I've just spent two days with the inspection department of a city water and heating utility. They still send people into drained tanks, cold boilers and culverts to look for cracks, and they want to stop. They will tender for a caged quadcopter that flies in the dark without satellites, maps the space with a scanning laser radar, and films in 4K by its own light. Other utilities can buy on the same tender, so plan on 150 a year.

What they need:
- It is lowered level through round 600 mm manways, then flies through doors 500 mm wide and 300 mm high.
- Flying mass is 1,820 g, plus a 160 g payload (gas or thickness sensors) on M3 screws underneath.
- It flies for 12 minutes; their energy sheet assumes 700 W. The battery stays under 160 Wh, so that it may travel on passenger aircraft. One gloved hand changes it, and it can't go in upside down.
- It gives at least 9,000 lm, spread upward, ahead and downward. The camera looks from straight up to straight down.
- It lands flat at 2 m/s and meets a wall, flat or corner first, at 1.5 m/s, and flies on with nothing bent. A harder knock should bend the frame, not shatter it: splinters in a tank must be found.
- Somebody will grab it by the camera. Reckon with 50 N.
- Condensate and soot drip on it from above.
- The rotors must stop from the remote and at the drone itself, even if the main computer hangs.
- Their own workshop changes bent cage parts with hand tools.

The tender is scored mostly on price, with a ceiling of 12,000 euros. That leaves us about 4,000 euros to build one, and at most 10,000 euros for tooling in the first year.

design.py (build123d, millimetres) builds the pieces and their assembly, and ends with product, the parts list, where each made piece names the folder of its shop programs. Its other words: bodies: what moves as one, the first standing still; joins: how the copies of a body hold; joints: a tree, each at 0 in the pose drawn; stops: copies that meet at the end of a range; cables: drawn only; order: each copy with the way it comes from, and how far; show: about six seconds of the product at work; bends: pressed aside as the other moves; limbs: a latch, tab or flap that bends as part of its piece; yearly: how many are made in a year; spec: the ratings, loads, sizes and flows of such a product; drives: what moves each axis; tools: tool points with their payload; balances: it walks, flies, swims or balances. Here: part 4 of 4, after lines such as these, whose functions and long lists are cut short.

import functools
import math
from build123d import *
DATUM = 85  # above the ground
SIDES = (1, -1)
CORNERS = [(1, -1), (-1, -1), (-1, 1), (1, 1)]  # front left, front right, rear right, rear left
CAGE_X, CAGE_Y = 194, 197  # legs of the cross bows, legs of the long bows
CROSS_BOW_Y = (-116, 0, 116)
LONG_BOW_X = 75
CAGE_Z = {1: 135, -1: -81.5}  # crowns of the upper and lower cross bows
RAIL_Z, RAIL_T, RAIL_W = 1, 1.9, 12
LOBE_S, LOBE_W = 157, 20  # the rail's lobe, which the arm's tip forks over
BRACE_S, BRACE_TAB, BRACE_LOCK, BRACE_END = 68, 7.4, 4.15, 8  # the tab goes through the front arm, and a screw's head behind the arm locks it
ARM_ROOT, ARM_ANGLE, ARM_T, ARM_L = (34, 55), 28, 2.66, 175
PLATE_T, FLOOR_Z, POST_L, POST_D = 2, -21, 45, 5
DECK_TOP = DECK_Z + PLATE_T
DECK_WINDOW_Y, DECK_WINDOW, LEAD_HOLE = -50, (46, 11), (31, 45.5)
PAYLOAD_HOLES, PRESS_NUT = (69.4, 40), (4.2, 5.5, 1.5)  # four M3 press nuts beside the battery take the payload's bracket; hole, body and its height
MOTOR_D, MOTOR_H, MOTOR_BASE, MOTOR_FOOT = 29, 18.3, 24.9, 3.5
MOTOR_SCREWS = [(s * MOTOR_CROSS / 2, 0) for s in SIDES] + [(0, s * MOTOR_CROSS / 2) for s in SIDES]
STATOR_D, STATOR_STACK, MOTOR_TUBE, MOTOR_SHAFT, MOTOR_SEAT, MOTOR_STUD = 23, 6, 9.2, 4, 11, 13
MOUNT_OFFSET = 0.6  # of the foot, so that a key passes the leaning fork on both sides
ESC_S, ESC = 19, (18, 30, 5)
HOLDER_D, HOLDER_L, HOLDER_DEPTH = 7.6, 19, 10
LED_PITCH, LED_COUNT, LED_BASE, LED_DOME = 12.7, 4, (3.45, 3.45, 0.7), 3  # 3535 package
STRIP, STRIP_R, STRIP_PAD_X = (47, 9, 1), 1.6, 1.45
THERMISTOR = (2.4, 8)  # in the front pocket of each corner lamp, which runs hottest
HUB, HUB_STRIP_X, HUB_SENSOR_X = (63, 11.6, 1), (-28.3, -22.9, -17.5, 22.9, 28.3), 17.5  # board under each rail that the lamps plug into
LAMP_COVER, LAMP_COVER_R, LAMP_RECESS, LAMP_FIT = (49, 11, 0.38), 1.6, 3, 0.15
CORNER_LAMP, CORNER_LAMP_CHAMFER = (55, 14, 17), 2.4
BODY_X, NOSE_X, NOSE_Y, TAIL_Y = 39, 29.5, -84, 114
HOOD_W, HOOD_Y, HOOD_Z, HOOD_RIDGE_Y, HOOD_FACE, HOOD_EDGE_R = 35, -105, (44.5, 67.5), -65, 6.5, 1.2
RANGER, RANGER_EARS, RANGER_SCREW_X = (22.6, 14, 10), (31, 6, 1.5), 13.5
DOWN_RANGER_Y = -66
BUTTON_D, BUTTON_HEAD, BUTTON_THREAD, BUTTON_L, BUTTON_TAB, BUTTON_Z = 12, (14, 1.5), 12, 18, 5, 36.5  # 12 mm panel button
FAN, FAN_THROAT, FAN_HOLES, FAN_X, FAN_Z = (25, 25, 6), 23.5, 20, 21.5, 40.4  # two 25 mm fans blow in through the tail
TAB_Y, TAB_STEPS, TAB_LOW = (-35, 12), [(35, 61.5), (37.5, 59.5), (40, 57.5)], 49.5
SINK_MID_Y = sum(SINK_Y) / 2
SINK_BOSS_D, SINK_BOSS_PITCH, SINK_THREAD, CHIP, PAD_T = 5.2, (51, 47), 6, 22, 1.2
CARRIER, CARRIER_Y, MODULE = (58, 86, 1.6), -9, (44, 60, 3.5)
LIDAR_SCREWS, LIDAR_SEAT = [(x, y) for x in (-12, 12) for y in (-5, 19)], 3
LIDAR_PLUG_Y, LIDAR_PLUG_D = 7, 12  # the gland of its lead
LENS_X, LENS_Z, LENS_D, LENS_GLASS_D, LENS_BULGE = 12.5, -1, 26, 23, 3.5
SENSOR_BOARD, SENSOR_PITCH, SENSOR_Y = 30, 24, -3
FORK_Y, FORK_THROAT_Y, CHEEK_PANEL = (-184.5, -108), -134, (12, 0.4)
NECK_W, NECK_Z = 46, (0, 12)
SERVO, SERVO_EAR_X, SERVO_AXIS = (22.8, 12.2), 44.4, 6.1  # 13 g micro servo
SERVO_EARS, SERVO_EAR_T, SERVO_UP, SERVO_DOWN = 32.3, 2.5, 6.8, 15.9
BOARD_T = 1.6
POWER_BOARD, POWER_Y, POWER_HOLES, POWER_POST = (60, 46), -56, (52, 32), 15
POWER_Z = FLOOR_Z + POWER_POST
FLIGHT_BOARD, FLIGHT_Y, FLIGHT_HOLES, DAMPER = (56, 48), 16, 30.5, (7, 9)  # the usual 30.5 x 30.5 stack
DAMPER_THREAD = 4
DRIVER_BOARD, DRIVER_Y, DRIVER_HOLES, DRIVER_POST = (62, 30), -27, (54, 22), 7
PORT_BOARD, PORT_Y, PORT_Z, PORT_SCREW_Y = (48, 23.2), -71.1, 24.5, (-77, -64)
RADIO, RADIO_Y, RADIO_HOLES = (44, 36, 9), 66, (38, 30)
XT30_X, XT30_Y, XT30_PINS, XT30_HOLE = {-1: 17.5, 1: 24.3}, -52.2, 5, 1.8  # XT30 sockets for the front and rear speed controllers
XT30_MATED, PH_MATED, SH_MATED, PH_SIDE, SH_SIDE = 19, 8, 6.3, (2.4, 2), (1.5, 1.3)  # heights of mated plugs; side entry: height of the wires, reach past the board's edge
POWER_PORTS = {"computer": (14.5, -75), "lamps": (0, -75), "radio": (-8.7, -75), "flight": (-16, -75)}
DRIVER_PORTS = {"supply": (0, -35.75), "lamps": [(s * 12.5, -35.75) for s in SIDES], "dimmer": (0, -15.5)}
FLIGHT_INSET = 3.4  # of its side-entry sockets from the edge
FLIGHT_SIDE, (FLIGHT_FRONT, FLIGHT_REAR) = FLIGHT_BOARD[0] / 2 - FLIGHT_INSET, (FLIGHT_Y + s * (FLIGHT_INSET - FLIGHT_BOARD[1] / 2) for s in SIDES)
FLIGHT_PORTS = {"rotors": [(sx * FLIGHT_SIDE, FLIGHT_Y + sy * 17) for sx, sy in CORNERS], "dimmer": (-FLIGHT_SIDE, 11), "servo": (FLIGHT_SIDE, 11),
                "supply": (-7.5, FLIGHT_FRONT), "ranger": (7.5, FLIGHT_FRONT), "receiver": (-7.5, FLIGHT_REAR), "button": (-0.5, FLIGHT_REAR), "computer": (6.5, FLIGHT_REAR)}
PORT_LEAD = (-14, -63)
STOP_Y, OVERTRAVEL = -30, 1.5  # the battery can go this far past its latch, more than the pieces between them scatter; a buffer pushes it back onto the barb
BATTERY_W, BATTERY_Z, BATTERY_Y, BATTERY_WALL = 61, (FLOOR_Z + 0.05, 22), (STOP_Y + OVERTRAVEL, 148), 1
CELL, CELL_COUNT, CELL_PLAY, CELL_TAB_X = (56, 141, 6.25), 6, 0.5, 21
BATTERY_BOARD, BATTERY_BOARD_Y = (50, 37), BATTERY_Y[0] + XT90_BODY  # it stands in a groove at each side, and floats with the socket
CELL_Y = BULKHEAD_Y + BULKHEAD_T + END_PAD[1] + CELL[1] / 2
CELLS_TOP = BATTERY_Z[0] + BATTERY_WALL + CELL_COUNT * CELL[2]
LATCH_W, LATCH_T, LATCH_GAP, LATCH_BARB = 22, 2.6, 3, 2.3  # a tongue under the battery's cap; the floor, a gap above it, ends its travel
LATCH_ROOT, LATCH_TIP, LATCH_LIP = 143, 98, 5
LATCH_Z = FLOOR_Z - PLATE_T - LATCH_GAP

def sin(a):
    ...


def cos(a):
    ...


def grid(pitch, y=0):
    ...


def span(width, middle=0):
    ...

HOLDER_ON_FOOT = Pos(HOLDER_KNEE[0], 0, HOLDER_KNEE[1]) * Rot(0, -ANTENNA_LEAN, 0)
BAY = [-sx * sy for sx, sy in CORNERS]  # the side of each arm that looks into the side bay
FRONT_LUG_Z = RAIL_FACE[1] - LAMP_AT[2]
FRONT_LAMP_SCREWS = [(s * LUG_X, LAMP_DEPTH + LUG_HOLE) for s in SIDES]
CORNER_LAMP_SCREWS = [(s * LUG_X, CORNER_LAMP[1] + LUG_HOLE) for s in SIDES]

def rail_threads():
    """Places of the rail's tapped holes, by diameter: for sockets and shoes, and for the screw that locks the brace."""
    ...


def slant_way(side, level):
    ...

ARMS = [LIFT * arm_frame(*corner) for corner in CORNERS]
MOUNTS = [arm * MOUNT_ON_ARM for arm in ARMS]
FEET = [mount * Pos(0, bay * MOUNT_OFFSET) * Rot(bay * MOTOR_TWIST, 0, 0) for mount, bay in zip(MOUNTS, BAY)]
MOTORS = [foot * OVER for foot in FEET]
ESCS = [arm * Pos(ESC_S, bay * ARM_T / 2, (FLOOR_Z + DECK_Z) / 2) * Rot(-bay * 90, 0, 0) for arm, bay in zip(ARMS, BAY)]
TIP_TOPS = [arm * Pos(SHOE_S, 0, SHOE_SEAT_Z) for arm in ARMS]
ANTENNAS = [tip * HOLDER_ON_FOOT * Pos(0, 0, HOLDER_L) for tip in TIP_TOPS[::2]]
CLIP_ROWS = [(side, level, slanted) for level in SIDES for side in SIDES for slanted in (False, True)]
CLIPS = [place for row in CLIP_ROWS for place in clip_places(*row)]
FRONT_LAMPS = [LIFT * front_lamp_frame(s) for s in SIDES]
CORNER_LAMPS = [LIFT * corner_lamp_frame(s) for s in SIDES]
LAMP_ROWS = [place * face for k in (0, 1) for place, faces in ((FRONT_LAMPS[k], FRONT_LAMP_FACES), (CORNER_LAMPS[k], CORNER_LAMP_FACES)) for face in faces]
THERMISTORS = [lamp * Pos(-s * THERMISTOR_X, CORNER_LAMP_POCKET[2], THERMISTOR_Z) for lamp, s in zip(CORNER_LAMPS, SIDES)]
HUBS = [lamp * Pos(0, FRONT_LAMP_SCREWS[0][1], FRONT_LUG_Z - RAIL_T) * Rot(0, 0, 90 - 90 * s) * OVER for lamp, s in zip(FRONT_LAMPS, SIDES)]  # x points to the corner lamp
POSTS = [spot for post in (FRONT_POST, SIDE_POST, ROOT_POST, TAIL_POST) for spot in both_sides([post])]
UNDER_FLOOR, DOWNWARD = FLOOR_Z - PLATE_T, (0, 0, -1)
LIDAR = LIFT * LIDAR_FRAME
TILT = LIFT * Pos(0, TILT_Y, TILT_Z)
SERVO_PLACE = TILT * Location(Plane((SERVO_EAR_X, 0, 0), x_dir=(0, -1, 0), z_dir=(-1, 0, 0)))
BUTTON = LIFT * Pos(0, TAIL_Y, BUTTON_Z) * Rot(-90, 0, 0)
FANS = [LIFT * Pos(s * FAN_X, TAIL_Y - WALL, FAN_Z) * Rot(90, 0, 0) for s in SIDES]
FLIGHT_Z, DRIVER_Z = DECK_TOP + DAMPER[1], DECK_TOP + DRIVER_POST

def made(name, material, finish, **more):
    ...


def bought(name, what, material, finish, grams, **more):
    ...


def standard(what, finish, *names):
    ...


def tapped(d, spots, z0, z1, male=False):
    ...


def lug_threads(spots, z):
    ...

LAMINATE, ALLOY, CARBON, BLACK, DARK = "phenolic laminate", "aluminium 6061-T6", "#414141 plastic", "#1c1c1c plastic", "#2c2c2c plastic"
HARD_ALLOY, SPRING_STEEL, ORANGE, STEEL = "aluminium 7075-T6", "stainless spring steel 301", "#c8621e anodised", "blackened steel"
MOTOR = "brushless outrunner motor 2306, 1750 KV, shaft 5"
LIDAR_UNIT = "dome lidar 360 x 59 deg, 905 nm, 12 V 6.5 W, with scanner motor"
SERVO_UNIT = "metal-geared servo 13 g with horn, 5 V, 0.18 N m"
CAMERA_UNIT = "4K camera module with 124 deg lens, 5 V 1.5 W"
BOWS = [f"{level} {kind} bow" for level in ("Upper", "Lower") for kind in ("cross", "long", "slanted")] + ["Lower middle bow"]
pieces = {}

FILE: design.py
for entry in [
    *[made(name, LAMINATE, CARBON) for name in ("Floor", "Deck")],
    made("Arm", HARD_ALLOY, "#414141 anodised"),
    made("Rail", HARD_ALLOY, "#414141 anodised", threads=[thread for d, spots in rail_threads().items() for thread in tapped(d, spots, 0, RAIL_T)]),
    *[made(name, SPRING_STEEL, STEEL) for name in BOWS],
    *[made(name, "PA12", BLACK) for name in ("Upper end socket", "Lower end socket", "Tip shoe", "Antenna holder", "Controller cover", "Nose wall", "Battery tray", "Battery guide", "Latch keeper")],
    *[made(name, "PA12", DARK) for name in ("Canopy", "Sensor hood", "Fork top", "Fork bottom", "Battery cap")],
    *[made(name, "PA6-GF30", BLACK) for name in ("Side socket", "Clip")],
    made("Battery lid", "PA12", "#606060 plastic"),
    *[made(name, "PA12", "#d2601e paint") for name in ("Camera front", "Camera rear")],
    made("Motor mount", ALLOY, "black anodised"),
    made("Front lamp", ALLOY, "#383838 anodised", threads=lug_threads(FRONT_LAMP_SCREWS, FRONT_LUG_Z)),
    made("Corner lamp", ALLOY, "#383838 anodised", threads=lug_threads(CORNER_LAMP_SCREWS, 0)),
    made("Heat sink", ALLOY, "#565656 anodised", threads=tapped(2.5, grid(SINK_BOSS_PITCH, SINK_MID_Y), TAB_LOW, TAB_LOW + SINK_THREAD)),
    made("Pivot", "acetal (POM)", BLACK),
    made("Lamp cover", "aluminium 5052-H32", "#5c5c5c anodised"),
    made("LED strip", "FR4", "#d0d0d0 plastic"),
    *[made(name, "FR4", BLACK) for name in ("Power board", "Flight board", "Lamp driver", "Lamp hub", "Port board")],
    bought("Motor base", MOTOR, "aluminium 7075", "black anodised", 4.6, threads=tapped(3, MOTOR_SCREWS, 0, MOTOR_FOOT)),
    bought("Motor stator", MOTOR, "copper on silicon steel", "copper", 13.9),
    bought("Motor bell", MOTOR, "aluminium and steel", "#353535 anodised", 14.5, threads=tapped(5, [(0, 0)], MOTOR_H, MOTOR_H + MOTOR_STUD, male=True)),
    bought("Propeller CW", "three-blade propeller 5 x 4 inch, clockwise", "PC", "#b4b4b4 plastic", 3.8),
    bought("Propeller CCW", "three-blade propeller 5 x 4 inch, anticlockwise", "PC", "#b4b4b4 plastic", 3.8),
    bought("Payload nut", "broaching press nut M3 for laminate, hole 4.2", "mild steel", "zinc steel", 0.3, threads=tapped(3, [(0, 0)], -PRESS_NUT[2], PRESS_NUT[2])),
    bought("Fan", "axial fan 25 x 25 x 6, 5 V 0.6 W, 5 m3/h", "PBT-GF30", BLACK, 5),
    bought("Air filter", "washable filter foam pad 26 x 26 x 4, 45 pores an inch", "foam", "black foam", 0.08),
    bought("Speed controller", "brushless speed controller 6S 45 A, limited to 20 A, conformally coated", "FR4", BLACK, 6),
    bought("Antenna", "stick antenna 2.4 and 5.8 GHz with coaxial lead", "TPU", "#484848 plastic", 3),
    bought("Rangefinder", "time-of-flight rangefinder 8 m, 5 V 0.35 W", "ABS", "#141414 plastic", 5),
    bought("Computer", "six-core computer module on carrier, 12 V 15 W, conformally coated", "FR4", "green plastic", 48),
    bought("Thermal pad", "self-adhesive thermal pad 22 x 22 x 1.5, 6 W/mK", "silicone", "grey rubber", 1.5),
    bought("Radio", "video and control radio 2.4 and 5.8 GHz with Ethernet and CRSF, 7 to 28 V 6 W", "aluminium", "grey anodised", 22, threads=tapped(2.5, grid(RADIO_HOLES), 0, 5)),
    bought("Safety button", "panel push button 12 mm, latching, flush, 2 A", "stainless steel 304", "stainless steel", 5.8, threads=tapped(BUTTON_D, [(0, 0)], -BUTTON_THREAD, 0, male=True)),
    bought("Button nut", "panel nut M12 x 0.75", "brass", "nickel", 1.1, threads=tapped(BUTTON_D, [(0, 0)], 0, 3)),
    bought("Emitter", "white power LED 3535, 2.85 V 0.55 A, 260 lm", "ceramic", "#e8873c plastic", 0.04),
    bought("Thermistor", "NTC thermistor 100k B3950 in a moulded case, with lead and plug", "PBT-GF30", BLACK, 0.2),
    bought("Lamp bush", "rubber cable bush 5 x 4.4 x 3", "rubber EPDM", "black rubber", 0.02),
    bought("Grommet", "rubber grommet for an 8 mm hole, 8 x 6, 2 mm panel", "rubber EPDM", "black rubber", 0.2),
    *[bought(f"{where} lacing", "flat braided lacing twine 2.5 x 0.2, waxed", "polyester twine", "black fabric", 0.03, flexible=True) for where in ("Floor", "Arm", "Brace")],
    bought("Lidar base", LIDAR_UNIT, "aluminium", "#7c7c7c paint", 125, threads=tapped(3, LIDAR_SCREWS, 0, 6)),
    bought("Lidar drum", LIDAR_UNIT, "aluminium", "#484848 paint", 95),
    bought("Lidar ring", LIDAR_UNIT, "aluminium", "#8c8c8c paint", 17),
    bought("Lidar dome", LIDAR_UNIT, "PC", "#3c14c0 plastic", 8),
    bought("Lidar scanner", LIDAR_UNIT, "aluminium", "chrome", 20),
    bought("Servo case", SERVO_UNIT, "PA6-GF30", BLACK, 12.7),
    bought("Servo output", SERVO_UNIT, "brass", "white plastic", 1.1),
    bought("Bearing inner", "ball bearing 6700ZZ 10 x 15 x 4", "bearing steel 100Cr6", "steel", 0.7),
    bought("Bearing outer", "ball bearing 6700ZZ 10 x 15 x 4", "bearing steel 100Cr6", "steel", 1.2),
    bought("Camera module", CAMERA_UNIT, "aluminium", "#303030 anodised", 16),
    bought("Lens glass", CAMERA_UNIT, "glass", "#58585c glass", 2),
    bought("Post", "aluminium round standoff M3 x 45, threaded, outside 5", "aluminium", "#3c3c3c anodised", 1.6, threads=tapped(3, [(0, 0)], 0, POST_L)),
    bought("Power spacer", "aluminium round spacer M3 x 15, threaded, outside 6", "aluminium", "black anodised", 0.9, threads=tapped(3, [(0, 0)], 0, POWER_POST)),
    bought("Driver spacer", "aluminium round spacer M2.5 x 7, threaded, outside 5", "aluminium", "plain aluminium", 0.3, threads=tapped(2.5, [(0, 0)], 0, DRIVER_POST)),
    bought("Damper", "vibration damper M3, 7 x 9, two tapped holes", "rubber NBR and brass", "black rubber", 0.8, threads=tapped(3, [(0, 0)], 0, DAMPER_THREAD) + tapped(3, [(0, 0)], DAMPER[1] - DAMPER_THREAD, DAMPER[1])),
    bought("Battery plug", "XT90PW-M board plug, 45 A, 90 A peak", "PA6", BLACK, 7),
    bought("Battery socket", "XT90 socket, 45 A, 90 A peak", "PA6", BLACK, 7),
    bought("USB-A shell", "USB type A board socket", "steel", "blackened steel", 1.2),
    bought("USB-A tongue", "USB type A board socket", "PBT-GF30", "#3c22c8 plastic", 0.3),
    bought("USB-C socket", "USB type C board socket", "stainless steel 304", "stainless steel", 0.6),
    bought("Cell", "high-voltage lithium pouch cell 3.85 V 6360 mAh 15C", "aluminium foil", "silver", 95),
    bought("Cell pad", "self-adhesive open-cell foam pad 48 x 132 x 5", "foam", "black foam", 1.2),
    bought("End pad", "self-adhesive closed-cell foam pad 26 x 36 x 3", "foam", "black foam", 0.2),
    bought("Battery buffer", "self-adhesive EPDM sponge strip 30 x 9 x 8", "foam", "black foam", 0.3),
    bought("Battery board", "6S balancing and protection board 100 A with thermistor", "FR4", "green plastic", 6),
    # Screws in metal threads go in with thread locker, and the screws' nuts have nylon rings.
    standard("ORING 23.5x1.5", "black rubber", "Lens gasket"),
    standard("ORING 12x2", "black rubber", "Lidar seal"),
    standard("ISO7380 M3x5", STEEL, "Damper screw"),
    standard("ISO7380 M3x6", STEEL, "Floor screw", "Deck screw", "Power screw", "Lamp screw"),
    standard("ISO7380 M3x6", ORANGE, "Motor screw"),
    standard("ISO7380 M3x8", STEEL, "Lidar screw", "Hub screw"),
    standard("ISO7380 M3x10", STEEL, "Truss screw"),
    standard("ISO7380 M3x12", STEEL, "Canopy screw", "Latch screw"),
    standard("ISO7380 M3x10", ORANGE, "Mount screw"),
    standard("ISO7380 M2.5x5", STEEL, "Driver screw"),
    standard("ISO7380 M2.5x6", STEEL, "Computer screw", "Radio screw"),
    standard("ISO4762 M2x5", STEEL, "Sink screw", "Tip screw"),
    standard("ISO4762 M2x6", STEEL, "Down ranger screw"),
    standard("ISO4762 M2x5", "stainless steel", "Socket screw"),
    standard("ISO4762 M3x4", STEEL, "Brace screw"),
    standard("ISO4762 M2x12", STEEL, "Cover screw"),
    standard("TAPPING 2.2x6.5", STEEL, "Front ranger screw", "Sensor screw", "Port screw", "Fan screw"),
    standard("TAPPING 2.2x8", STEEL, "Hood screw", "Arm screw", "Cap screw"),
    standard("TAPPING 2.2x9.5", STEEL, "Fork screw", "Shell screw", "Battery screw"),
    standard("ISO10511 M2", STEEL, "Cover nut", "Down ranger nut"),
    standard("ISO10511 M3", ORANGE, "Mount nut"),
    standard("ISO7040 M5", "#4a3c96 anodised", "Propeller nut"),
    standard("INSERT M2x3", "brass", "Sink insert"),
    standard("INSERT M3x5.7", "brass", "Wall insert", "Truss insert"),
]:
    pieces.update(entry)


def named(name, *numbers):
    """Copies of a piece: named("Post", 1, 2) or named("Post", range(1, 9))."""
    return [f"{name}-{n}" for entry in numbers for n in ([entry] if isinstance(entry, int) else entry)]


def nth(k, size):
    """The numbers of set k, counted from 0, when copies come in sets of that size."""
    return range(k * size + 1, (k + 1) * size + 1)


def numbers(vector):
    return [round(v, 4) + 0.0 for v in vector]


def z_of(place, sign=1):
    return numbers(Plane(place).z_dir * sign)


ROTORS = [f"{corner} rotor" for corner in ("front left", "front right", "rear right", "rear left")]
PROPELLERS = ["Propeller CCW-1", "Propeller CW-1", "Propeller CCW-2", "Propeller CW-2"]
SIDE_ARMS = [(0, 3), (1, 2)]  # front and rear arm of the left and of the right rail
BOW_NAMES = {1: "Upper", -1: "Lower"}
CROSS_BOWS = {1: named("Upper cross bow", nth(0, 3)), -1: ["Lower cross bow-1", "Lower middle bow-1", "Lower cross bow-2"]}
INNER_BOWS = [f"{BOW_NAMES[level]} {'slanted' if slanted else 'long'} bow-{SIDES.index(side) + 1}" for side, level, slanted in CLIP_ROWS]
LAMP_OF_ROW = [f"{'Front' if k % 5 < 3 else 'Corner'} lamp-{k // 5 + 1}" for k in range(len(LAMP_ROWS))]
CELLS = named("Cell", nth(0, CELL_COUNT))
TILTING = ["Camera front-1", "Camera rear-1", *named("Shell screw", nth(0, 4)), "Camera module-1", "Lens glass-1", "Lens gasket-1", *named("Sensor screw", nth(0, 4)), "Pivot-1", "Bearing inner-1", "Servo output-1"]

bodies = {
    "frame": ["Floor-1"],
    **{rotor: [f"Motor bell-{k + 1}", PROPELLERS[k], f"Propeller nut-{k + 1}"] for k, rotor in enumerate(ROTORS)},
    "camera": TILTING,
    "scanner": ["Lidar scanner-1"],
    "battery": ["Battery tray-1", "Battery lid-1", "Battery cap-1", "Battery socket-1", "Battery board-1", "Battery buffer-1", *CELLS, "Cell pad-1", *named("End pad", nth(0, 3)), *named("Battery screw", 1, 2), *named("Cap screw", nth(0, 4))],
}

joins = [
    *[[CROSS_BOWS[level][k], f"Side socket-{6 * i + 3 * s + k + 1}", "glue"] for i, level in enumerate(SIDES) for s in (0, 1) for k in range(3)],
    *[[f"{BOW_NAMES[level]} {kind} bow-{s + 1}", end, "glue"] for level in SIDES for kind in ("long", "slanted") for s in (0, 1) for end in named(f"{BOW_NAMES[level]} end socket", nth(s, 2))],
    *[[clip, bow_name, "glue"] for k, bow_name in enumerate(INNER_BOWS) for clip in named("Clip", nth(k, len(CROSS_BOW_Y)))],
    *[[clip, bow_name, "glue"] for k, (_, level, _) in enumerate(CLIP_ROWS) for clip, bow_name in zip(named("Clip", nth(k, len(CROSS_BOW_Y))), CROSS_BOWS[level])],
    *[[nut, "Floor-1", "press"] for nut in named("Payload nut", nth(0, 4))],  # its knurl is 0.4 over the hole
    *[[f"{part}-{k + 1}", lamp, "glue"] for part in ("LED strip", "Lamp cover") for k, lamp in enumerate(LAMP_OF_ROW)],  # with heat-conducting adhesive
    *[[led, f"LED strip-{k + 1}", "solder"] for k in range(len(LAMP_ROWS)) for led in named("Emitter", nth(k, LED_COUNT))],
    *[[f"Speed controller-{k}", f"Arm-{k}", "glue"] for k in nth(0, 4)],  # on insulating double-sided foam tape
    *[[f"Antenna-{k}", f"Antenna holder-{k}", "glue"] for k in (1, 2)],
    # The knurled inserts are melted into the nylon, not pressed in cold
    *[[insert, host, "press"] for name, host in (("Sink insert", "Canopy-1"), ("Wall insert", "Nose wall-1"), ("Truss insert", "Fork bottom-1")) for insert in named(name, nth(0, 4))],
    ["Lens glass-1", "Camera module-1", "glue"],
    ["Bearing inner-1", "Pivot-1", "press"],
    *[[f"USB-A tongue-{k}", f"USB-A shell-{k}", "crimp"] for k in (1, 2)],
    *[[cover, "Canopy-1", "glue"] for cover in ("Heat sink-1", "Sensor hood-1")],  # screwed down on a bead of neutral silicone, which shuts the roof against drips
    ["Thermal pad-1", "Heat sink-1", "glue"],  # self-adhesive, as are the battery's pads and buffer
    *[[f"Thermistor-{k}", f"Corner lamp-{k}", "glue"] for k in (1, 2)],
    *[[f"Lamp bush-{k + 1}", lamp, "glue"] for k, lamp in enumerate(LAMP_OF_ROW)],
    *[[f"{where} lacing-{n}", host, "tie"] for where, hosts in (("Floor", ["Floor-1"] * 2), ("Arm", named("Arm", 1, 3)), ("Brace", named("Rail", 1, 2))) for n, host in enumerate(hosts, 1)],
    ["Battery plug-1", "Power board-1", "solder"],
    *[[socket_name, "Port board-1", "solder"] for socket_name in ("USB-A shell-1", "USB-A shell-2", "USB-C socket-1")],
    ["Battery socket-1", "Battery board-1", "solder"],
    ["Cell pad-1", "Battery lid-1", "glue"],
    *[[cell, below, "glue"] for cell, below in zip(CELLS, ["Battery tray-1", *CELLS])],  # on transfer tape, over their whole faces
    *[[pad, CELLS[2], "glue"] for pad in named("End pad", nth(0, 3))],
    ["Battery buffer-1", "Battery tray-1", "glue"],
]

LATCH_HINGE = LATCH_ROOT - 1.5
LATCH_PRESS = round(math.degrees(LATCH_GAP / (LATCH_HINGE - LATCH_TIP - 0.4)), 1)
joints = [
    *[{"name": rotor, "type": "hinge", "on": "frame", "moves": rotor, "at": numbers(motor.position), "axis": z_of(motor, -1)} for rotor, motor in zip(ROTORS, MOTORS)],
    {"name": "tilt", "type": "hinge", "on": "frame", "moves": "camera", "at": numbers(TILT.position), "axis": [1, 0, 0], "range": [-90, 90]},
    {"name": "scan", "type": "hinge", "on": "frame", "moves": "scanner", "at": numbers(LIDAR.position), "axis": z_of(LIDAR)},
    {"name": "battery", "type": "slide", "on": "frame", "moves": "battery", "at": [0, BATTERY_Y[1], DATUM], "axis": [0, 1, 0], "range": [-OVERTRAVEL, 190], "comes_out": True, "after": {"latch": LATCH_PRESS},
     "holds_by": ["Battery cap-1", "Latch keeper-1"]},
]

# A rotor gives 0.0055 N m an ampere: 0.066 N m hovers with the payload, and the controller's limit lifts twice the weight.
drives = [
    *[{"joint": rotor, "by": [f"Motor stator-{k + 1}", f"Motor bell-{k + 1}"], "rated": 0.08, "peak": 0.13, "speed": 26000 * 6} for k, rotor in enumerate(ROTORS)],
    {"joint": "tilt", "by": ["Servo case-1", "Servo output-1"], "rated": 0.06, "peak": 0.18, "speed": 300},
    {"joint": "scan", "by": ["Lidar drum-1", "Lidar scanner-1"], "rated": 0.005, "peak": 0.01, "speed": 3600},
]


# ---------------------------------------------------------------- order of assembly

ABOVE, BELOW, AHEAD, ASTERN = [0, 0, 1], [0, 0, -1], [0, -1, 0], [0, 1, 0]


def put(names, way=None, travel=20):
    return {"put": [names] if isinstance(names, str) else names, **({"from": list(way), "travel": travel} if way else {})}


def group(name, *steps):
    return {"group": name, "steps": list(steps)}


def motor_group(k):
    """The motor is screwed to its mount before the arm covers two of its screws."""
    n, foot, screws = k + 1, Plane(FEET[k]), named("Motor screw", nth(k, 4))
    return group(f"motor {n}", put(f"Motor mount-{n}"), put([f"Motor {part}-{n}" for part in ("base", "stator", "bell")], z_of(MOTORS[k])), put(screws[:2], z_of(FEET[k]), 35),
                 *[{"put": [name], "path": [numbers(foot.z_dir * 6.5), numbers(foot.y_dir * s * 15)]} for name, s in zip(screws[2:], SIDES)])


def arm_group(k):
    n, bay = k + 1, z_of(ESCS[k])
    back = z_of(ESCS[k], -1)
    return group(
        f"arm {n}", put(f"Arm-{n}"), put(f"@motor {n}", z_of(MOUNTS[k], -1), 35),
        put(named("Mount screw", nth(k, 2)), bay), put(named("Mount nut", nth(k, 2)), back),
        put(f"Speed controller-{n}", bay), put(f"Controller cover-{n}", bay), put(named("Cover screw", nth(k, 2)), bay), put(named("Cover nut", nth(k, 2)), back))


def lamp_groups(name, rows):
    strips = [group(f"strip {k + 1}", put(f"LED strip-{k + 1}"), put(named("Emitter", nth(k, LED_COUNT)), z_of(LAMP_ROWS[k]), 5)) for k in rows]
    return [*strips, group(name.lower(), put(name), *[put(part, z_of(LAMP_ROWS[k]), 15) for k in rows for part in (f"Lamp bush-{k + 1}", f"@strip {k + 1}", f"Lamp cover-{k + 1}")])]


def side_groups(s):
    n, (front, rear) = s + 1, SIDE_ARMS[s]
    along = [Plane(ARMS[k]).x_dir for k in (front, rear)]
    off_tab = Vector(z_of(ESCS[front])) * (BRACE_END + LOBE_W / 2)
    antenna_arm, plain_arm = (front, rear) if s == 0 else (rear, front)
    return [
        motor_group(front), arm_group(front), motor_group(rear), arm_group(rear),
        *lamp_groups(f"Front lamp-{n}", range(5 * s, 5 * s + 3)), *lamp_groups(f"Corner lamp-{n}", range(5 * s + 3, 5 * s + 5)),
        group(f"antenna {n}", put(f"Antenna holder-{n}"), put(f"Antenna-{n}", z_of(ANTENNAS[s]))),
        group(f"side {n}", put(f"Rail-{n}"),
              {"put": [f"@arm {front + 1}"], "path": [numbers(off_tab), numbers(along[0] * -30), [0, 0, -60]]}, put(f"Brace screw-{n}", ABOVE, 15), put(f"@arm {rear + 1}", numbers(-along[1]), 40),
              put(f"@antenna {n}", ABOVE), put(f"Tip shoe-{plain_arm // 2 + 1}", ABOVE), put(named("Tip screw", nth(antenna_arm, 2), nth(plain_arm, 2)), ABOVE),
              put(f"@front lamp-{n}", z_of(LAMP_ROWS[5 * s]), 30), put(f"@corner lamp-{n}", z_of(CORNER_LAMPS[s] * Rot(90, 0, 0)), 30),
              put(f"Lamp hub-{n}", BELOW), put(named("Hub screw", nth(s, 2)) + named("Lamp screw", nth(s, 2)), BELOW),
              put(f"Thermistor-{n}", z_of(CORNER_LAMPS[s] * Rot(-90, 0, 0)), 15),
              put(named("Side socket", nth(s, 3)) + named("Upper end socket", nth(s, 2)), ABOVE), put(named("Socket screw", nth(2 * s, 10)), ABOVE),
              put(named("Side socket", nth(s + 2, 3)) + named("Lower end socket", nth(s, 2)), BELOW), put(named("Socket screw", nth(2 * s + 1, 10)), BELOW))]


def inner_bow_steps(k):
    """Three clips are set on a long or slanted bow and bonded in a jig; the bow then goes into its sockets."""
    (side, level, slanted), name = CLIP_ROWS[k], INNER_BOWS[k]
    return [group(name.lower(), put(name), put(named("Clip", nth(k, 3)), z_of(CLIPS[3 * k]), 12)),
            put(f"@{name.lower()}", numbers(slant_way(side, level)) if slanted else [0, 0, level], 140)]


order = [
    *side_groups(0), *side_groups(1),
    group("pivot", put("Pivot-1"), put(["Bearing inner-1", "Bearing outer-1"], [-1, 0, 0])),
    group("lens", put(["Camera module-1", "Lens glass-1"]), put("Lens gasket-1", AHEAD)),
    group("camera", put("Camera front-1"), put("@lens", ASTERN, 30), put(named("Sensor screw", nth(0, 4)), ASTERN),
          put(["Servo case-1", "Servo output-1"], ASTERN, 30), put("@pivot", ASTERN), put("Camera rear-1", ASTERN, 45), put(named("Shell screw", nth(0, 4)), ASTERN, 30)),
    group("fork", put("Fork bottom-1"), put(named("Truss insert", nth(0, 4)), ASTERN), put("@camera", ABOVE, 50), put("Fork top-1", ABOVE, 50), put(named("Fork screw", nth(0, 6)), BELOW, 40)),
    group("ports", put("Port board-1"), put(["USB-A shell-1", "USB-A tongue-1"], BELOW), put(["USB-A shell-2", "USB-A tongue-2"], BELOW), put("USB-C socket-1", ABOVE)),
    group("nose", put("Nose wall-1"), put(named("Wall insert", 1, 2), BELOW), put(named("Wall insert", 3, 4), ABOVE), put("@fork", AHEAD), put(named("Truss screw", nth(0, 4)), ASTERN),
          put("@ports", ASTERN, 35), put(named("Port screw", 1, 2), ABOVE)),
    group("power", put("Power board-1"), put("Battery plug-1", ABOVE)),
    group("deck", put("Deck-1"), put(named("Grommet", nth(0, 4)) + named("Damper", nth(0, 4)) + named("Driver spacer", nth(0, 4)) + ["Radio-1"], ABOVE),
          put(named("Damper screw", nth(0, 4)) + named("Driver screw", nth(0, 4)) + named("Radio screw", nth(0, 4)), BELOW),
          put(["Flight board-1", "Lamp driver-1"], ABOVE), put(named("Damper screw", nth(1, 4)) + named("Driver screw", nth(1, 4)), ABOVE)),
    group("hood", put("Sensor hood-1"), {"put": ["Rangefinder-1"], "path": [[0, 6, 0], [0, 0, -3.7], [0, 55, 0]]}, put(named("Front ranger screw", 1, 2), ASTERN, 10)),
    group("computer", put("Heat sink-1"), put("Thermal pad-1", BELOW)),
    group("canopy", put("Canopy-1"), put(named("Sink insert", 1, 2), [1, 0, 0]), put(named("Sink insert", 3, 4), [-1, 0, 0]),
          put("@hood", AHEAD, 45), put(named("Hood screw", 1, 2), BELOW, 45), put("Lidar seal-1", z_of(LIDAR)),
          put([f"Lidar {part}-1" for part in ("base", "drum", "ring", "dome", "scanner")], z_of(LIDAR), 40), put(named("Lidar screw", nth(0, 4)), z_of(LIDAR, -1), 12),
          put("@computer", ABOVE), put(named("Sink screw", 1, 2), [1, 0, 0]), put(named("Sink screw", 3, 4), [-1, 0, 0]),
          put("Computer-1", BELOW, 40), put(named("Computer screw", nth(0, 4)), BELOW, 35), put("Safety button-1", ASTERN, 30), put("Button nut-1", AHEAD, 24),
          put(named("Fan", 1, 2), BELOW, 35), put(named("Fan screw", nth(0, 4)), ASTERN), put(named("Air filter", 1, 2), ASTERN)),
    group("battery lead", put("Battery board-1"), put("Battery socket-1", AHEAD)),
    group("battery lid", put("Battery lid-1"), put("Cell pad-1", BELOW, 35)),
    group("cells", put(CELLS[0]), *[put(cell, ABOVE) for cell in CELLS[1:]], put("End pad-1", AHEAD), put("End pad-2", ASTERN), put("End pad-3", ASTERN)),
    group("battery", put("Battery tray-1"), put("@cells", ABOVE, 45), put("@battery lead", ABOVE, 45),
          put("@battery lid", ABOVE, 30), put(named("Battery screw", 1, 2), BELOW, 30), put("Battery cap-1", ASTERN, 40), put(named("Cap screw", nth(0, 4)), ASTERN), put("Battery buffer-1", AHEAD)),
    put("Floor-1"), put(named("Payload nut", nth(0, 4)), ABOVE), put("Battery guide-1", ABOVE),
    put(named("Post", nth(0, len(POSTS))) + named("Power spacer", nth(0, 4)) + ["Rangefinder-2"], ABOVE),
    put(named("Floor screw", nth(0, 10)) + ["Latch keeper-1"], BELOW), put(named("Latch screw", 1, 2), BELOW),
    put(named("Down ranger screw", 1, 2), BELOW), put(named("Down ranger nut", 1, 2), ABOVE),
    put("@power", ABOVE, 40), put(named("Power screw", nth(0, 4)), ABOVE, 40),
    *[step for s, arms in enumerate(SIDE_ARMS) for step in (put(f"@side {s + 1}", ABOVE, 110), put(named("Arm screw", *[k + 1 for k in arms]), BELOW, 10))],
    put("@nose", AHEAD, 140), put(named("Floor screw", 11, 12), BELOW),
    put("@deck", ABOVE, 60), put(named("Deck screw", nth(0, 6)), ABOVE),
    {**put([f"{where} lacing-{n}" for where in ("Floor", "Arm", "Brace") for n in (1, 2)]), "in_place": "tied"},
    put("@canopy", ABOVE, 60), put(named("Canopy screw", nth(0, 4)), ABOVE, 45),
    *[put(part, z_of(MOTORS[k])) for k in range(4) for part in (PROPELLERS[k], f"Propeller nut-{k + 1}")],
    *[step for k in range(len(CLIP_ROWS)) for step in inner_bow_steps(k)],
    *[put(CROSS_BOWS[level], [0, 0, level], 140) for level in SIDES],
    put("@battery", ASTERN, 260),
]



def lead(d, *corners, body="frame", first=None, cores=1):
    """A cable along straight runs, with bends of 3 diameters and a little. first: (body, count) of the corners that lie on another body."""
    points, through = [Vector(p) + Vector(0, 0, DATUM) for p in corners], []
    for k, p in enumerate(points):
        ways = [(b - a).normalized() for a, b in zip(points[max(k - 1, 0):k + 1], points[max(k - 1, 0) + 1:k + 2])]
        turn = ways[0].get_angle(ways[-1]) / 2
        reach = 3.2 * d * sin(turn) / cos(turn)
        for spot, way in [(p - ways[0] * reach, ways[0]), (p + ways[1] * reach, ways[1])] if reach > 0.05 else [(p, ways[0])]:
            through.append([first[0] if first and k < first[1] else body, numbers(spot), numbers(way)])
    return {"d": d, "finish": "black rubber", "through": through, **({"cores": cores} if cores > 1 else {})}


def on(place, *points):
    """Points of a placed piece, counted from the datum."""
    return [(place * Pos(p)).position - Vector(0, 0, DATUM) for p in points]


POWER_TOP, FLIGHT_TOP, DRIVER_TOP = POWER_Z + BOARD_T, FLIGHT_Z + BOARD_T, DRIVER_Z + BOARD_T
BAY_RUN, PLUG_RUN, DRIVER_RUN, FLIGHT_RUN, HIGH_RUN, SOCKET_Z = 11.5, 22.4, DRIVER_TOP + PH_SIDE[0], FLIGHT_TOP + SH_SIDE[0], 41.5, TAB_LOW - CARRIER[2] - 2  # heights at which leads run
SOCKET_X, SOCKET_Y = (6.5, 19.5), span(CARRIER[1] - 2, CARRIER_Y)  # mouths of the computer's sockets
DRIVER_MOUTH = DRIVER_Y - DRIVER_BOARD[1] / 2 - PH_SIDE[1]
ESC_IN, ESC_OUT = span(ESC[0], ESC_S)


def flight_plug(spot, reach):
    """From the back of a plug at the flight board's edge, straight outward."""
    x, y = spot
    way = Vector(math.copysign(1, x), 0, 0) if abs(x) == FLIGHT_SIDE else Vector(0, math.copysign(1, y - FLIGHT_Y), 0)
    return [tuple(Vector(x, y, FLIGHT_RUN) + way * (FLIGHT_INSET + SH_SIDE[1] + run)) for run in (0, reach)]


def along_arm(k, *points):
    """Points (along the arm, off its face, height); a negative distance counts from the face that looks away from the side bay."""
    return on(ARMS[k], *[(s, BAY[k] * math.copysign(ARM_T / 2 + abs(off), off), z) for s, off, z in points])


def rotor_leads(k):
    (sx, sy), leads = CORNERS[k], []
    for off in (0.9, 2.5, 4.1):
        y = BAY[k] * (ARM_T / 2 + off - MOUNT_OFFSET)
        leads.append(lead(1.6, *along_arm(k, (ESC_OUT, off, -8), (35, off, -8)), *on(FEET[k], (-21.1, y, -1.8), (-11.2, y, -1.8))))
    for i, y in enumerate(span(XT30_PINS, XT30_Y)):
        plug = [(sx * XT30_X[sy], y, POWER_TOP + XT30_MATED), (sx * XT30_X[sy], y, PLUG_RUN - 0.6)]
        if sy < 0:
            z = 2 + 2.5 * i
            leads.append(lead(2.2, *plug, (sx * 31.8, -49.5 + 2.3 * i, PLUG_RUN - 0.6), (sx * 31.8, -49.5 + 2.3 * i, z), *along_arm(k, (ESC_IN, 2.2, z))))
        else:
            z, low, x = -11 + 2.4 * i, FLOOR_Z + 1.2 + 2.3 * i, sx * (BODY_X - 0.3)
            leads.append(lead(2.2, *plug, (sx * 35, -42 + 2.3 * i, PLUG_RUN - 0.6), (x, -42 + 2.3 * i, low), (x, 26, low), (x, 44, z), (x, 52.5, z), *along_arm(k, (ESC_IN + 0.5, 2.7, z))))
    plug, hole = flight_plug(FLIGHT_PORTS["rotors"][k], 3.4), (sx * (LEAD_HOLE[0] + 1.7), sy * LEAD_HOLE[1])
    return leads + [lead(1, *plug, (*hole, FLIGHT_RUN), (*hole, 11), *along_arm(k, (ESC_IN - 4, 2.2, 11), (ESC_IN, 2.2, 11)))]


def antenna_lead(k):
    sx, sy = CORNERS[k]
    hole, y, z = (sx * (LEAD_HOLE[0] + 1), sy * (LEAD_HOLE[1] + 1.5)), RADIO_Y - sy * 6, DECK_TOP + 4.5
    start = [(sx * RADIO[0] / 2, y, z), (hole[0], y, z)] if sy > 0 else [(sx * RADIO[0] / 2, y, z), (35, y, z), (35, -38, z)]
    return lead(1.1, *start, (*hole, z), (*hole, 13.5), *along_arm(k, (4, 4.3, 13.5), (33, 4.3, 13.5), (44, 3.2, 7), (62, 3.2, 7), (72, 0.6, 7), (90, 0.6, 4.8), (138, 0.6, 4.8), (151, 0.8, 10.4)),
                *on(TIP_TOPS[k] * HOLDER_ON_FOOT, (-8, 0, 5.2), (0, 0, 5.2), (0, 0, HOLDER_L - HOLDER_DEPTH)))


def lamp_leads(s):
    """One lead from the driver to the hub. Each strip has its own pair of wires, soldered before it is bonded in, and a plug; so has the thermistor."""
    side, front, corner, hub = SIDES[s], FRONT_LAMPS[s], CORNER_LAMPS[s], HUBS[s]
    x, under, plug = DRIVER_PORTS["lamps"][s][0], RAIL_Z - 1.25, HUB[2] + SH_MATED
    back = lambda row, x, depth: on(LAMP_ROWS[5 * s + row], (x, 0, -LAMP_RECESS - depth))[0]
    from_behind = lambda x, y=0: on(hub, (x, -side * 11, plug + 3.5), (x, y, plug + 3.5), (x, y, plug))
    leads = [lead(2.4, (x, DRIVER_MOUTH, DRIVER_RUN), (x, DRIVER_MOUTH - 8, DRIVER_RUN), (x, DRIVER_MOUTH - 8, 14), (x + side * 2, -68.2, 14), *along_arm(s, (6, -4.7, 12), (30, -2.2, 4), (48, -8.2, under), (BRACE_S, -10.7, under)),
                  (side * LONG_BOW_X, -122.7, under), (side * LONG_BOW_X, -160, under), *on(hub, (-20, -side * 16, plug + 11), (0, 0, plug + 11), (0, 0, plug + 2.5)), cores=5),
             lead(1, *on(THERMISTORS[s], (0, THERMISTOR[1], 0), (0, 31, 0)), *from_behind(HUB_SENSOR_X), cores=2)]
    for pole in SIDES:
        x, y = pole * STRIP_PAD_X, pole * 0.5
        leads += [lead(0.8, back(0, x, 0), *on(front, (x, 24, 0), (side * HUB_STRIP_X[0] + y, 32, 0)), *from_behind(HUB_STRIP_X[0] + side * y, y)),
                  lead(0.8, back(1, x, 0), back(1, x, 7), *on(front, (x, 20, 3), (side * HUB_STRIP_X[1] + y, 32, 3)), *from_behind(HUB_STRIP_X[1] + side * y, y)),
                  lead(0.8, back(2, x, 0), back(2, x, 6.5), *on(front, (side * HUB_STRIP_X[2] / 2, 15.5, -11)), *on(hub, (HUB_STRIP_X[2], side * 6.5, plug + 3.5), (HUB_STRIP_X[2], y, plug + 3.5), (HUB_STRIP_X[2], y, plug))),
                  *[lead(0.8, back(row, x, 0), *on(corner, (x, CORNER_LAMP[1] / 2, z), (x, 32, z)), *from_behind(HUB_STRIP_X[row] + side * y, y)) for row, z in ((3, 1), (4, 2))]]
    return leads

def cell_tab(x, z):
    """From a cell, past the bulkhead to the battery's board, with a fold that takes up their movement."""
    start, end = CELL_Y - CELL[1] / 2, BATTERY_BOARD_Y + BOARD_T
    return lead(0.2, (x, start, z), (x, start - 1, z), (x, (start + end) / 2, z + 2), (x, end + 1, z), (x, end, z), body="battery")


def up_from(name, mated, z=BAY_RUN):
    """From the top of a plug on the power board."""
    return [(*POWER_PORTS[name], POWER_TOP + mated), (*POWER_PORTS[name], z)]


def along_duct(x):
    return [(x, -122, 13.5), (x, FORK_Y[1], 13.2), (x, NOSE_Y, sum(NECK_Z) / 2), (x, -74, sum(NECK_Z) / 2), (x, -64, BAY_RUN)]


def over_driver(name):
    """Up through the deck's window, and over the lamp driver to the flight board's front edge."""
    x = FLIGHT_PORTS[name][0]
    return [(x, DECK_WINDOW_Y, BAY_RUN), (x, DECK_WINDOW_Y, HIGH_RUN), (x, -23, HIGH_RUN), *reversed(flight_plug(FLIGHT_PORTS[name], 4))]


def nose_loop(x, z=32.3):
    """A service loop in the canopy's nose, to one of the computer's front sockets."""
    return [(x, -53.5, z), (x, -80.5, z), (x, -80.5, SOCKET_Z), (x, SOCKET_Y[0], SOCKET_Z)]


def to_rear_socket(x):
    return [(x, SOCKET_Y[1] + 9, SOCKET_Z), (x, SOCKET_Y[1], SOCKET_Z)]


# Supply rails
#   23.1 V, 80 A peak: battery, XT90 plug, shunt on the power board, then an XT30 plug and a pair of 18 AWG wires to each speed controller (20 A each)
#   23.1 V, 0.3 A: the radio, behind its own 1 A fuse
#   12 V, 5 A, of which 2.7 A are used: converter behind its own 3 A fuse; feeds the computer by the drone's only six-way PH plug, and through its carrier lidar, camera, front rangefinder, ports and fans
#   5 V, 1 A: converter behind its own 1 A fuse; feeds the flight board (3.3 V from its own regulator), tilt servo and lower rangefinder
#   12.4 V, twice 2.75 A: the lamp driver, behind a 5 A fuse; each output holds the current of one side's five strips, which plug into that side's hub
# Heat
#   the roof is shut, and the boards are varnished. The two fans draw about 1.1 l/s through the filters at the tail, and blow it over radio, computer and lamp driver,
#   down through the deck's front windows and out of the front bay. The rotors' draught cools the heat sink's fins;
#   with the rotors standing, the computer runs about 50 K over the room, radio and driver about 45 K
#   the rails and the rotors' draught cool the lamps. From 70 C a thermistor in each corner lamp turns its side's current down, to a quarter at 85 C;
#   the flight board reads both temperatures, and dims the lamps to a tenth while the rotors stand
# Drivers and inputs
#   each rotor: three 20 AWG wires from its speed controller, which takes its signal from the flight board and brakes electrically; no encoder
#   tilt servo with its potentiometer: flat three-wire lead to the flight board, by the drone's only PicoBlade plug
#   scanner motor and encoder: inside the lidar, whose lead carries supply and Ethernet to the computer
#   the leaning lidar also sees straight up; with anything less than 0.5 m overhead, the flight board holds the climb to 0.5 m/s
#   radio: sticks and kill switch straight to the flight board's receiver input (CRSF); video by Ethernet from the computer; a coaxial lead to each antenna
#   camera, front rangefinder, ports, fans: one lead each to the computer; lower rangefinder: to the flight board; each USB socket has a TVS array
#   lamps: the flight board switches each side through the driver's enable input, and dims both
#   each lead between frame and canopy has a loop, so that the canopy can be held 50 mm up while they are plugged
# Stop circuit
#   the safety button at the tail breaks the line that holds open the gate for the four motor signals on the flight board; the flight processor drops
#   that line on the remote's kill switch, whatever the computer does. Without a signal the speed controllers stop. Pulling the battery isolates everything.
cables = [
    *[cable for k in range(4) for cable in rotor_leads(k)],
    antenna_lead(0), antenna_lead(2), *lamp_leads(0), *lamp_leads(1),
    lead(2, *up_from("lamps", PH_MATED), (0, DRIVER_MOUTH - 7, BAY_RUN), (0, DRIVER_MOUTH - 7, DRIVER_RUN), (0, DRIVER_MOUTH, DRIVER_RUN)),
    lead(1.4, *up_from("flight", SH_MATED, BAY_RUN + 2), *over_driver("supply")),
    lead(1.2, *up_from("radio", SH_MATED, BAY_RUN - 2), (-3, -46.5, BAY_RUN - 2), (-3, -46.5, DECK_TOP + 3), (-3, RADIO_Y - RADIO[1] / 2, DECK_TOP + 3)),
    lead(2, *up_from("computer", PH_MATED), (SOCKET_X[0], -53.5, BAY_RUN), *nose_loop(SOCKET_X[0])),
    lead(1.2, (7.5, DOWN_RANGER_Y - RANGER[1] / 2, -14), (7.5, -80.5, -14), (7.5, -80.5, BAY_RUN - 2), *over_driver("ranger")),
    lead(1.1, *on(SERVO_PLACE, *[(x, y, 4 - SERVO_DOWN) for x, y in ((SERVO_AXIS, 0), (SERVO_AXIS + 4.2, 0), (SERVO_AXIS + 4.2, -7.3), (-18, -7.3))]), (50, -143, 11), (50, -122, 13.5), *along_duct(10),
         (10, -54, BAY_RUN), (10, -54, 29), (35, -52, 34), (35, 1, FLIGHT_RUN + 2), *reversed(flight_plug(FLIGHT_PORTS["servo"], 5))),
    lead(2, *on(TILT, (LENS_X, SENSOR_Y + BOARD_T, LENS_Z), (LENS_X, 10, LENS_Z), (-10, 10, 0), (-19, 0, 0), (-27, 0, 0), (-50, 0, 0)), (-50, -122, 13.5), *along_duct(-SOCKET_X[0]),
         (-SOCKET_X[0], -53.5, BAY_RUN), *nose_loop(-SOCKET_X[0]), first=("camera", 5), cores=12),
    lead(1.2, (6, HOOD_Y + HOOD_FACE + RANGER[2], 53), (6, -76, 53), (SOCKET_X[1], -63, SOCKET_Z), (SOCKET_X[1], SOCKET_Y[0], SOCKET_Z)),
    lead(1.6, (*PORT_LEAD, PORT_Z + BOARD_T + SH_MATED), (*PORT_LEAD, 38), (8, -68, 38.5), (8, -79, 39.5), (-SOCKET_X[1], -79, SOCKET_Z), (-SOCKET_X[1], SOCKET_Y[0], SOCKET_Z)),
    lead(3.5, *on(LIDAR, (0, LIDAR_PLUG_Y, -8), (0, LIDAR_PLUG_Y, -22.9)), *to_rear_socket(SOCKET_X[0])),
    lead(2, (-10, RADIO_Y + RADIO[1] / 2, DECK_TOP + 4), (-10, 95, DECK_TOP + 4), (-28, 95, DECK_TOP + 6), (-28, 56, SOCKET_Z), *to_rear_socket(-SOCKET_X[0])),
    lead(1, (-RADIO[0] / 2, RADIO_Y - 12, DECK_TOP + 4), (-26.5, RADIO_Y - 12, DECK_TOP + 4), (-26.5, RADIO_Y - 12, FLIGHT_RUN), *reversed(flight_plug(FLIGHT_PORTS["receiver"], 12.7))),
    lead(1.1, *flight_plug(FLIGHT_PORTS["computer"], 36), (28, 77.3, FLIGHT_RUN), (28, 54, SOCKET_Z), *to_rear_socket(SOCKET_X[1])),
    *[lead(1, *on(fan, (0, -FAN[1] / 2 + 0.5, FAN[2]), (0, -FAN[1] / 2 + 0.5, FAN[2] + 6)), *[(-12, 98, DECK_TOP + 1.5)] * (1 - k), (-31, 88, 37 + k), (-31, 52, SOCKET_Z + k), *to_rear_socket(-SOCKET_X[1] + 2 * k)) for k, fan in enumerate(FANS)],
    lead(1, *flight_plug(FLIGHT_PORTS["dimmer"], 3.4), (-32.7, -4, HIGH_RUN + 3), (*DRIVER_PORTS["dimmer"], HIGH_RUN + 3), (*DRIVER_PORTS["dimmer"], DRIVER_TOP + SH_MATED)),
    *[lead(0.8, *flight_plug(FLIGHT_PORTS["button"], 16 + s), (-20 - s, 64, FLIGHT_RUN + 1), (-20 - s, 73 + s, FLIGHT_RUN + 1), (14 - s, 74 + s, FLIGHT_RUN + 2), (14 - s, 84 - s, FLIGHT_RUN),
           *on(BUTTON, (s * 2.5, 0, -BUTTON_L - BUTTON_TAB - 5), (s * 2.5, 0, -BUTTON_L - BUTTON_TAB))) for s in SIDES],
    *[cell_tab(s * CELL_TAB_X, CELLS_TOP - (k + 0.5) * CELL[2]) for s in SIDES for k in range(CELL_COUNT)],
]

SPIN = {rotor: 1080 * sense for rotor, sense in zip(ROTORS, (1, -1, 1, -1))}
product = {
    "name": "Caged lidar inspection drone",
    "yearly": 150,
    "pieces": pieces, "bodies": bodies, "joins": joins, "joints": joints, "drives": drives, "cables": cables, "order": order,
    "limbs": [{"name": "latch", "of": "Battery cap-1", "box": [[-LATCH_W, LATCH_TIP - 1, LATCH_Z - 2 * LATCH_GAP], [LATCH_W, LATCH_HINGE, LATCH_Z + 1]],
               "at": [0, LATCH_HINGE, DATUM + LATCH_Z - LATCH_T / 2], "axis": [-1, 0, 0], "range": [0, LATCH_PRESS]}],
    "stops": [{"joint": "battery", "at": -OVERTRAVEL, "between": ["Battery tray-1", "Battery guide-1"]}, {"joint": "latch", "at": LATCH_PRESS, "between": ["latch", "Floor-1"]}],
    "bends": [["Battery buffer-1", "Battery guide-1"]],
    "tools": [{"on": "Floor-1", "at": [0, 0, DATUM + UNDER_FLOOR], "payload_kg": 0.16}],
    "balances": True,
    "show": [
        {"light": True, "move": {**SPIN, "scan": 360}, "seconds": 1.5, "steady": True},
        *[{"move": {**{rotor: turn * k for rotor, turn in SPIN.items()}, "scan": 360 * k, "tilt": tilt}, "seconds": 1.5, "steady": True} for k, tilt in ((2, -80), (3, 80), (4, 0))]],
    "spec": {"grams": 1820, "size": [400, 418, 224], "volts": 23.1, "watts": 700, "run_hours": 0.2,
             "loads": [{"on": "Motor base-1", "newtons": 11, "way": z_of(FEET[0])}, {"on": "Camera front-1", "newtons": 50, "way": BELOW},  # full thrust; a hand on the camera
                       *[{"on": clip, "newtons": 85, "way": ABOVE} for clip in named("Clip", 14, 15)],  # a foot's share of a landing at 2.2 m/s; the cross bows' shoulders take the rest of 630 N
                       {"on": "Upper cross bow-2", "newtons": 25, "way": ABOVE, "at": [0, 0, DATUM + CAGE_Z[1]]},  # carried by the top bow
                       {"on": "Rail-1", "newtons": 400, "way": [-1, 0, 0], "at": [CAGE_X, 0, DATUM + RAIL_Z]},  # a post against the side at 1 m/s
                       {"on": "Arm-1", "newtons": 2250, "way": numbers(-Plane(ARMS[0]).x_dir), "at": numbers((ARMS[0] * Pos(LOBE_S, 0, RAIL_Z + RAIL_T / 2)).position)},  # a flat wall against the side at 1.7 m/s: the front arm's share
                       {"on": "Front lamp-1", "newtons": 680, "way": ASTERN},  # the same wall head-on: one lamp's share
                       {"on": "Battery tray-1", "newtons": 420, "way": AHEAD}]},  # the battery in that bump, 66 g
}
